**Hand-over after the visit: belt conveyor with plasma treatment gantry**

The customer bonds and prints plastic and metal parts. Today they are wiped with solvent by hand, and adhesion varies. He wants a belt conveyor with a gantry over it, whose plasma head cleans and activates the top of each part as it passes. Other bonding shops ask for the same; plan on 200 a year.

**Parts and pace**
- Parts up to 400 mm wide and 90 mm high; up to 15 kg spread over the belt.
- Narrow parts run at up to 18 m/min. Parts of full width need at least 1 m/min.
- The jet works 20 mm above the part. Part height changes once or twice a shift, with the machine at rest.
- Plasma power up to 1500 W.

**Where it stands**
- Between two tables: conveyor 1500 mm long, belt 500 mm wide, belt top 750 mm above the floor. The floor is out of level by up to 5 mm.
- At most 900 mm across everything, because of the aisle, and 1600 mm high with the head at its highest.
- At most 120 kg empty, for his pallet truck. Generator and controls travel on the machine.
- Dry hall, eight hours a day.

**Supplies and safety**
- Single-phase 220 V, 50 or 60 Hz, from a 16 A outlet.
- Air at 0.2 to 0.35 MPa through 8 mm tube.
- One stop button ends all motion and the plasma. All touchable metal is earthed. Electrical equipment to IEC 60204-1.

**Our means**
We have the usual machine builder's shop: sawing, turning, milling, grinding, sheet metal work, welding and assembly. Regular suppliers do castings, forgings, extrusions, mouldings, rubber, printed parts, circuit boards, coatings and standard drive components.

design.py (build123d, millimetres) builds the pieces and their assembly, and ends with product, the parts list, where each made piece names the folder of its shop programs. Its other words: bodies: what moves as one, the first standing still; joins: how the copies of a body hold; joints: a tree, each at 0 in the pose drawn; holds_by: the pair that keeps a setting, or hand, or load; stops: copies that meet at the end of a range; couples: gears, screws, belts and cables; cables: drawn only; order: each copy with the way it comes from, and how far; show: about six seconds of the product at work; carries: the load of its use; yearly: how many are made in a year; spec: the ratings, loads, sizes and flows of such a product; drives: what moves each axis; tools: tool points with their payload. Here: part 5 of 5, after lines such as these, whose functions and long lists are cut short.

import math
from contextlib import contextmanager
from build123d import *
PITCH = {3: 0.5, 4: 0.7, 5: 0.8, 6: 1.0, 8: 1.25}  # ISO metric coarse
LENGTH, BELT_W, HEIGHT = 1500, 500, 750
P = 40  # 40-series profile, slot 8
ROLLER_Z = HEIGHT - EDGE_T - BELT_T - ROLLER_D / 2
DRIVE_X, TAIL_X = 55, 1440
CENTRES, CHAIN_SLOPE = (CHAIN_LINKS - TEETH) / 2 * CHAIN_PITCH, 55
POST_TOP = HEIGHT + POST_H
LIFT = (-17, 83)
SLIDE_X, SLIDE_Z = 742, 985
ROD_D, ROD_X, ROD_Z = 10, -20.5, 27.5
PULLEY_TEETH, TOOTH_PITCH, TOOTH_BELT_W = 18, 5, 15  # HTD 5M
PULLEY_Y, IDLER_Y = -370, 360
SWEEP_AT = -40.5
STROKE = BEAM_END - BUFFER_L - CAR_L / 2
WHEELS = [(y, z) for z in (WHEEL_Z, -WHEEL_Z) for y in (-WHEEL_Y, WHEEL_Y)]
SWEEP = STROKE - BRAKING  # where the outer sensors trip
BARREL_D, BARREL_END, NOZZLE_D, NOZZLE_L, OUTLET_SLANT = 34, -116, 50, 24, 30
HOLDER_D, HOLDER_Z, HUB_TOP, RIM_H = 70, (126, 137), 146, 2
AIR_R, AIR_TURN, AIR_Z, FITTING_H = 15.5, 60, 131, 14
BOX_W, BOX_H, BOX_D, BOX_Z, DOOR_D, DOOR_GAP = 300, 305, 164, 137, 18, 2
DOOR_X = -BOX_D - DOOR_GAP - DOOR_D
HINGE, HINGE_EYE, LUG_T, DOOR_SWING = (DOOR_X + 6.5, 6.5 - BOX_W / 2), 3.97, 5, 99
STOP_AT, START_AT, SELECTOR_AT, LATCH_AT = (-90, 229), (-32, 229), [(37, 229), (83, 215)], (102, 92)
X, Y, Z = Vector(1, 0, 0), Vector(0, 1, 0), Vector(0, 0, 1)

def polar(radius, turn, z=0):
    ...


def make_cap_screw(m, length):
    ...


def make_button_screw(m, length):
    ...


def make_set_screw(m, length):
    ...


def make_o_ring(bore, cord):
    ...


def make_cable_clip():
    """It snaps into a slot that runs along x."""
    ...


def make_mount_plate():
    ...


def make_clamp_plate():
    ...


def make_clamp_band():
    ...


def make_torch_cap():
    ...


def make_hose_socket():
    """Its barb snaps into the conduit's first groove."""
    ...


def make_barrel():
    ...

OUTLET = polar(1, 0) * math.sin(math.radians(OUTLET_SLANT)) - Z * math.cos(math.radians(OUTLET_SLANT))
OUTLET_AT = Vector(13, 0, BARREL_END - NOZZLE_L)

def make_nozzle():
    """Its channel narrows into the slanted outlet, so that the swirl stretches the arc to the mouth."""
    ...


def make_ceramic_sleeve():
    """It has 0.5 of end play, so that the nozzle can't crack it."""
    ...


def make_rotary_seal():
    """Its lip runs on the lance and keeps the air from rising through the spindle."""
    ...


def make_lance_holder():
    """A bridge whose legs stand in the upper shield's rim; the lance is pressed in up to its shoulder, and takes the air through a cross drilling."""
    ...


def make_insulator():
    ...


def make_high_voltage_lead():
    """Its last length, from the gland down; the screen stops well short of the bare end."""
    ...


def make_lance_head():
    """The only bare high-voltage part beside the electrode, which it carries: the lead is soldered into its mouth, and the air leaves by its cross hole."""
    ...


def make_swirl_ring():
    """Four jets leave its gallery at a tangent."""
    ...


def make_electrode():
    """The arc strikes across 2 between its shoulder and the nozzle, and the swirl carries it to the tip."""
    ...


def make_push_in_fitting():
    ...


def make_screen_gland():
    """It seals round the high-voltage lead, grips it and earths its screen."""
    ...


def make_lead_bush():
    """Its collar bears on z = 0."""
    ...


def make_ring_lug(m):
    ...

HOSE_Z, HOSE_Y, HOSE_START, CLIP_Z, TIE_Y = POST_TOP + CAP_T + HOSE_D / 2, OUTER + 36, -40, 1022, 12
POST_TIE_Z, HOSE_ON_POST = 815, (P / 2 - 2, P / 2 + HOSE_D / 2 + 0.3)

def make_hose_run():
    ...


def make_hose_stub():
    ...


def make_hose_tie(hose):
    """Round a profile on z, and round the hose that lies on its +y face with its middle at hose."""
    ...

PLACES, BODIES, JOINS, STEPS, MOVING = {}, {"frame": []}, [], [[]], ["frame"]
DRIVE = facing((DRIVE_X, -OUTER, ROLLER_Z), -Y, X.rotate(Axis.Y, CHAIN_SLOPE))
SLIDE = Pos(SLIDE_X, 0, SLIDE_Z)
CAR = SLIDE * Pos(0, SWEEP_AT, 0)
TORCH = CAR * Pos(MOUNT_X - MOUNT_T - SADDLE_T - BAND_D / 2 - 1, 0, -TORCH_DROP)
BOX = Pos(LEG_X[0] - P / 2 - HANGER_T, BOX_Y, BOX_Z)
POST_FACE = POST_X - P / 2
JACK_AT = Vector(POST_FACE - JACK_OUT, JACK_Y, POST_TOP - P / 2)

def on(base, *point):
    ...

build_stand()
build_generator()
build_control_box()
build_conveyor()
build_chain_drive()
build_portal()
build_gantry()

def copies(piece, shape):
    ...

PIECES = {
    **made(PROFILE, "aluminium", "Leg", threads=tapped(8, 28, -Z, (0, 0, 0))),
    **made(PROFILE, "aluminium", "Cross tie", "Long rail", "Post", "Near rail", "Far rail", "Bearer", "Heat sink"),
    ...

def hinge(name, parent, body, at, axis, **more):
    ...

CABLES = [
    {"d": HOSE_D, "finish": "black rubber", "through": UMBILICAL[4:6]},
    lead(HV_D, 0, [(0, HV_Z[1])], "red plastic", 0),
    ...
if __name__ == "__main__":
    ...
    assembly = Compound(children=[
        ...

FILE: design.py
        *copies("Lance head", make_lance_head()),  # Lance head
        *copies("High-voltage lead", make_high_voltage_lead()),  # High-voltage lead
        *copies("Screen gland", make_screen_gland()),  # Screen gland
        *copies("Air fitting", make_push_in_fitting()),  # Air fitting
        *copies("Ring lug", make_ring_lug(4)),  # Ring lug
        *copies("Lead bush", make_lead_bush()),  # Lead bush
        *copies("Lance holder", make_lance_holder()),  # Lance holder
        *copies("Sleeve ring", make_o_ring(26, 1.5)),  # Sleeve ring
        *copies("Insulator", make_insulator()),  # Insulator
        *copies("Swirl ring", make_swirl_ring()),  # Swirl ring
        *copies("Electrode", make_electrode()),  # Electrode
        *copies("Barrel", make_barrel()),  # Barrel
        *copies("Rotary seal", make_rotary_seal()),  # Rotary seal
        *copies("Ceramic sleeve", make_ceramic_sleeve()),  # Ceramic sleeve
        *copies("Nozzle", make_nozzle()),  # Nozzle
        *copies("Torch cap", make_torch_cap()),  # Torch cap
        *copies("Hose socket", make_hose_socket()),  # Hose socket
        *copies("Hose stub", make_hose_stub()),  # Hose stub
        *copies("Clamp band", make_clamp_band()),  # Clamp band
        *copies("Clamp plate", make_clamp_plate()),  # Clamp plate
        *copies("Mount plate", make_mount_plate()),  # Mount plate
        *copies("Hose run", make_hose_run()),  # Hose run
        *copies("Hose tie", make_hose_tie((0, HOSE_Z - POST_TOP + P / 2))),  # Hose tie
        *copies("Post tie", make_hose_tie(HOSE_ON_POST)),  # Post tie
        *copies("Cable clip", make_cable_clip()),  # Cable clip
        *copies("Button screw M3x6", make_button_screw(3, 6)),  # Button screw M3x6
        *copies("Button screw M3x3", make_button_screw(3, 3)),  # Button screw M3x3
        *copies("Button screw M3x8", make_button_screw(3, 8)),  # Button screw M3x8
        *copies("Button screw M3x10", make_button_screw(3, 10)),  # Button screw M3x10
        *copies("Button screw M3x14", make_button_screw(3, 14)),  # Button screw M3x14
        *copies("Button screw M4x5", make_button_screw(4, 5)),  # Button screw M4x5
        *copies("Button screw M4x6", make_button_screw(4, 6)),  # Button screw M4x6
        *copies("Button screw M4x8", make_button_screw(4, 8)),  # Button screw M4x8
        *copies("Button screw M4x10", make_button_screw(4, 10)),  # Button screw M4x10
        *copies("Button screw M4x12", make_button_screw(4, 12)),  # Button screw M4x12
        *copies("Button screw M6x10", make_button_screw(6, 10)),  # Button screw M6x10
        *copies("Button screw M6x12", make_button_screw(6, 12)),  # Button screw M6x12
        *copies("Button screw M6x16", make_button_screw(6, 16)),  # Button screw M6x16
        *copies("Button screw M8x20", make_button_screw(8, 20)),  # Button screw M8x20
        *copies("Button screw M8x25", make_button_screw(8, 25)),  # Button screw M8x25
        *copies("Cap screw M3x6", make_cap_screw(3, 6)),  # Cap screw M3x6
        *copies("Cap screw M3x8", make_cap_screw(3, 8)),  # Cap screw M3x8
        *copies("Cap screw M3x10", make_cap_screw(3, 10)),  # Cap screw M3x10
        *copies("Cap screw M3x16", make_cap_screw(3, 16)),  # Cap screw M3x16
        *copies("Cap screw M4x12", make_cap_screw(4, 12)),  # Cap screw M4x12
        *copies("Cap screw M4x16", make_cap_screw(4, 16)),  # Cap screw M4x16
        *copies("Cap screw M4x20", make_cap_screw(4, 20)),  # Cap screw M4x20
        *copies("Cap screw M4x25", make_cap_screw(4, 25)),  # Cap screw M4x25
        *copies("Cap screw M4x30", make_cap_screw(4, 30)),  # Cap screw M4x30
        *copies("Cap screw M4x90", make_cap_screw(4, 90)),  # Cap screw M4x90
        *copies("Cap screw M5x12", make_cap_screw(5, 12)),  # Cap screw M5x12
        *copies("Cap screw M5x16", make_cap_screw(5, 16)),  # Cap screw M5x16
        *copies("Cap screw M5x20", make_cap_screw(5, 20)),  # Cap screw M5x20
        *copies("Cap screw M6x16", make_cap_screw(6, 16)),  # Cap screw M6x16
        *copies("Cap screw M6x20", make_cap_screw(6, 20)),  # Cap screw M6x20
        *copies("Cap screw M6x25", make_cap_screw(6, 25)),  # Cap screw M6x25
        *copies("Cap screw M6x35", make_cap_screw(6, 35)),  # Cap screw M6x35
        *copies("Cap screw M6x150", make_cap_screw(6, 150)),  # Cap screw M6x150
        *copies("Cap screw M8x25", make_cap_screw(8, 25)),  # Cap screw M8x25
        *copies("Cap screw M8x80", make_cap_screw(8, 80)),  # Cap screw M8x80
        *copies("Set screw M3x6", make_set_screw(3, 6)),  # Set screw M3x6
        *copies("Set screw M4x5", make_set_screw(4, 5)),  # Set screw M4x5
        *copies("Set screw M4x6", make_set_screw(4, 6)),  # Set screw M4x6
        *copies("Set screw M4x8", make_set_screw(4, 8)),  # Set screw M4x8
        *copies("Set screw M6x8", make_set_screw(6, 8)),  # Set screw M6x8
        *copies("Set screw M6x10", make_set_screw(6, 10)),  # Set screw M6x10
    ])

product = {
    "name": "Plasma treatment gantry system",
    "yearly": 200,
    "pieces": PIECES,
    "bodies": BODIES,
    "joins": JOINS,
    "joints": [
        hinge("belt", "frame", "drive roller", (DRIVE_X, 0, ROLLER_Z), Y),
        hinge("gearmotor", "frame", "gearmotor shaft", on(DRIVE, CENTRES, 0, 0), Y),
        hinge("tail", "frame", "tail roller", (TAIL_X, 0, ROLLER_Z), Y),
        {"name": "height", "type": "slide", "on": "frame", "moves": "slide", "at": (POST_FACE, 0, SLIDE_Z), "axis": Z, "range": LIFT, "holds_by": ["Glide-1", "Post-1"]},
        hinge("height screw", "frame", "height screw", JACK_AT, Z),
        {"name": "sweep", "type": "slide", "on": "slide", "moves": "carriage", "at": on(CAR, ROD_X, 0, 0), "axis": Y, "range": [-STROKE - SWEEP_AT, STROKE - SWEEP_AT]},
        hinge("pulley", "slide", "pulley", on(SLIDE, 0, PULLEY_Y, 0), Z),
        hinge("idler", "slide", "idler", on(SLIDE, 0, IDLER_Y, 0), Z),
        *[hinge(f"track roller {k + 1}", "carriage", f"track roller {k + 1}", on(CAR, ROD_X, y, z), X) for k, (y, z) in enumerate(WHEELS)],
        hinge("spin", "carriage", "spindle", TORCH.position, Z),
        hinge("door", "frame", "door", on(BOX, *HINGE, BOX_H / 2), Z, range=[0, DOOR_SWING], after={"latch": 90}, holds_by="hand"),
        hinge("latch", "door", "latch", on(BOX, DOOR_X, *LATCH_AT), -X, range=[0, 90], holds_by=["Latch barrel-1", "Latch plate-1"]),
    ],
    "stops": [
        {"joint": "height", "at": LIFT[0], "between": ["Slide nut-2", "Slide nut-1"]},
        {"joint": "height", "at": LIFT[1], "between": ["Height nut-1", "Height knob-1"]},
        {"joint": "sweep", "at": -STROKE - SWEEP_AT, "between": ["Wheel hood-1", "Buffer-3"]},
        {"joint": "sweep", "at": STROKE - SWEEP_AT, "between": ["Wheel hood-1", "Buffer-4"]},
        {"joint": "door", "at": DOOR_SWING, "between": ["Door-1", "Hinge lug-1"]},
    ],
    "couples": [
        {"follows": "gearmotor", "drive": "belt", "between": ["Sprocket-2", "Sprocket-1"], "belt": "Chain-1"},
        {"follows": "tail", "drive": "belt", "between": ["Tail tube-1", "Lagging-1"], "belt": "Conveyor belt-1"},
        {"follows": "height screw", "drive": "height", "ratio": -360 / PITCH[6], "between": ["Cap screw M6x150-1", "Height nut-1"]},
        {"follows": "pulley", "drive": "sweep", "ratio": -360 / (PULLEY_TEETH * TOOTH_PITCH), "between": ["Belt grip-1", "Slide pulley-1"], "belt": "Slide belt-1"},
        {"follows": "idler", "drive": "pulley", "between": ["Idler wheel-1", "Slide pulley-1"], "belt": "Slide belt-1"},
        *[{"follows": f"track roller {k + 1}", "drive": "sweep", "between": [f"Track roller outer ring-{k + 1}", f"Guide rod-{2 if z > 0 else 1}"], "friction": True} for k, (y, z) in enumerate(WHEELS)],
    ],
    "drives": [
        {"joint": "belt", "by": ["Gearmotor-1", "Gearmotor shaft-1"], "rated": 9, "peak": 11, "speed": 540},  # 90 rpm: 18 m/min
        {"joint": "sweep", "by": ["Stepper motor-1", "Stepper shaft-1"], "rated": 70, "peak": 130, "speed": 500},
        {"joint": "spin", "by": ["Stator-1", "Rotor-1"], "rated": 0.3, "peak": 0.9, "speed": 12000},  # 2000 rpm on 24 V
    ],
    "tools": [{"on": "Nozzle-1", "at": on(TORCH, 0, 0, BARREL_END - NOZZLE_L), "payload_kg": 0}],  # the torch is the tool, and carries nothing
    "carries": [{"on": ["Bed-1"], "newtons": 150}],
    "cables": CABLES,
    "order": STEPS[0],
    "show": [
        {"move": {"height": 40}, "seconds": 0.8},
        {"move": {"height": 0}, "seconds": 0.8},
        {"move": {"sweep": SWEEP - SWEEP_AT - 2, "spin": 1080, "belt": 90}, "seconds": 1.2},
        {"move": {"sweep": 2 - SWEEP - SWEEP_AT, "spin": 2880, "belt": 240}, "seconds": 2},
        {"move": {"sweep": 0, "spin": 3960, "belt": 330}, "seconds": 1.2},
    ],
    "spec": {
        "size": [LENGTH, None, None],
        "grams": 95000,
        "volts": 220,
        "watts": 1900,
        # 0.2 to 0.35 MPa at the regulator; the torch, behind the valve's orifice, sees 0.3 bar
        "flows": [{"of": "air", "bar": 0.3, "in": on(TORCH, *polar(AIR_R, AIR_TURN, HOLDER_Z[1] + FITTING_H - 2)), "out": on(TORCH, *(OUTLET_AT - OUTLET * 2)), "bore": 2}],
    },
}
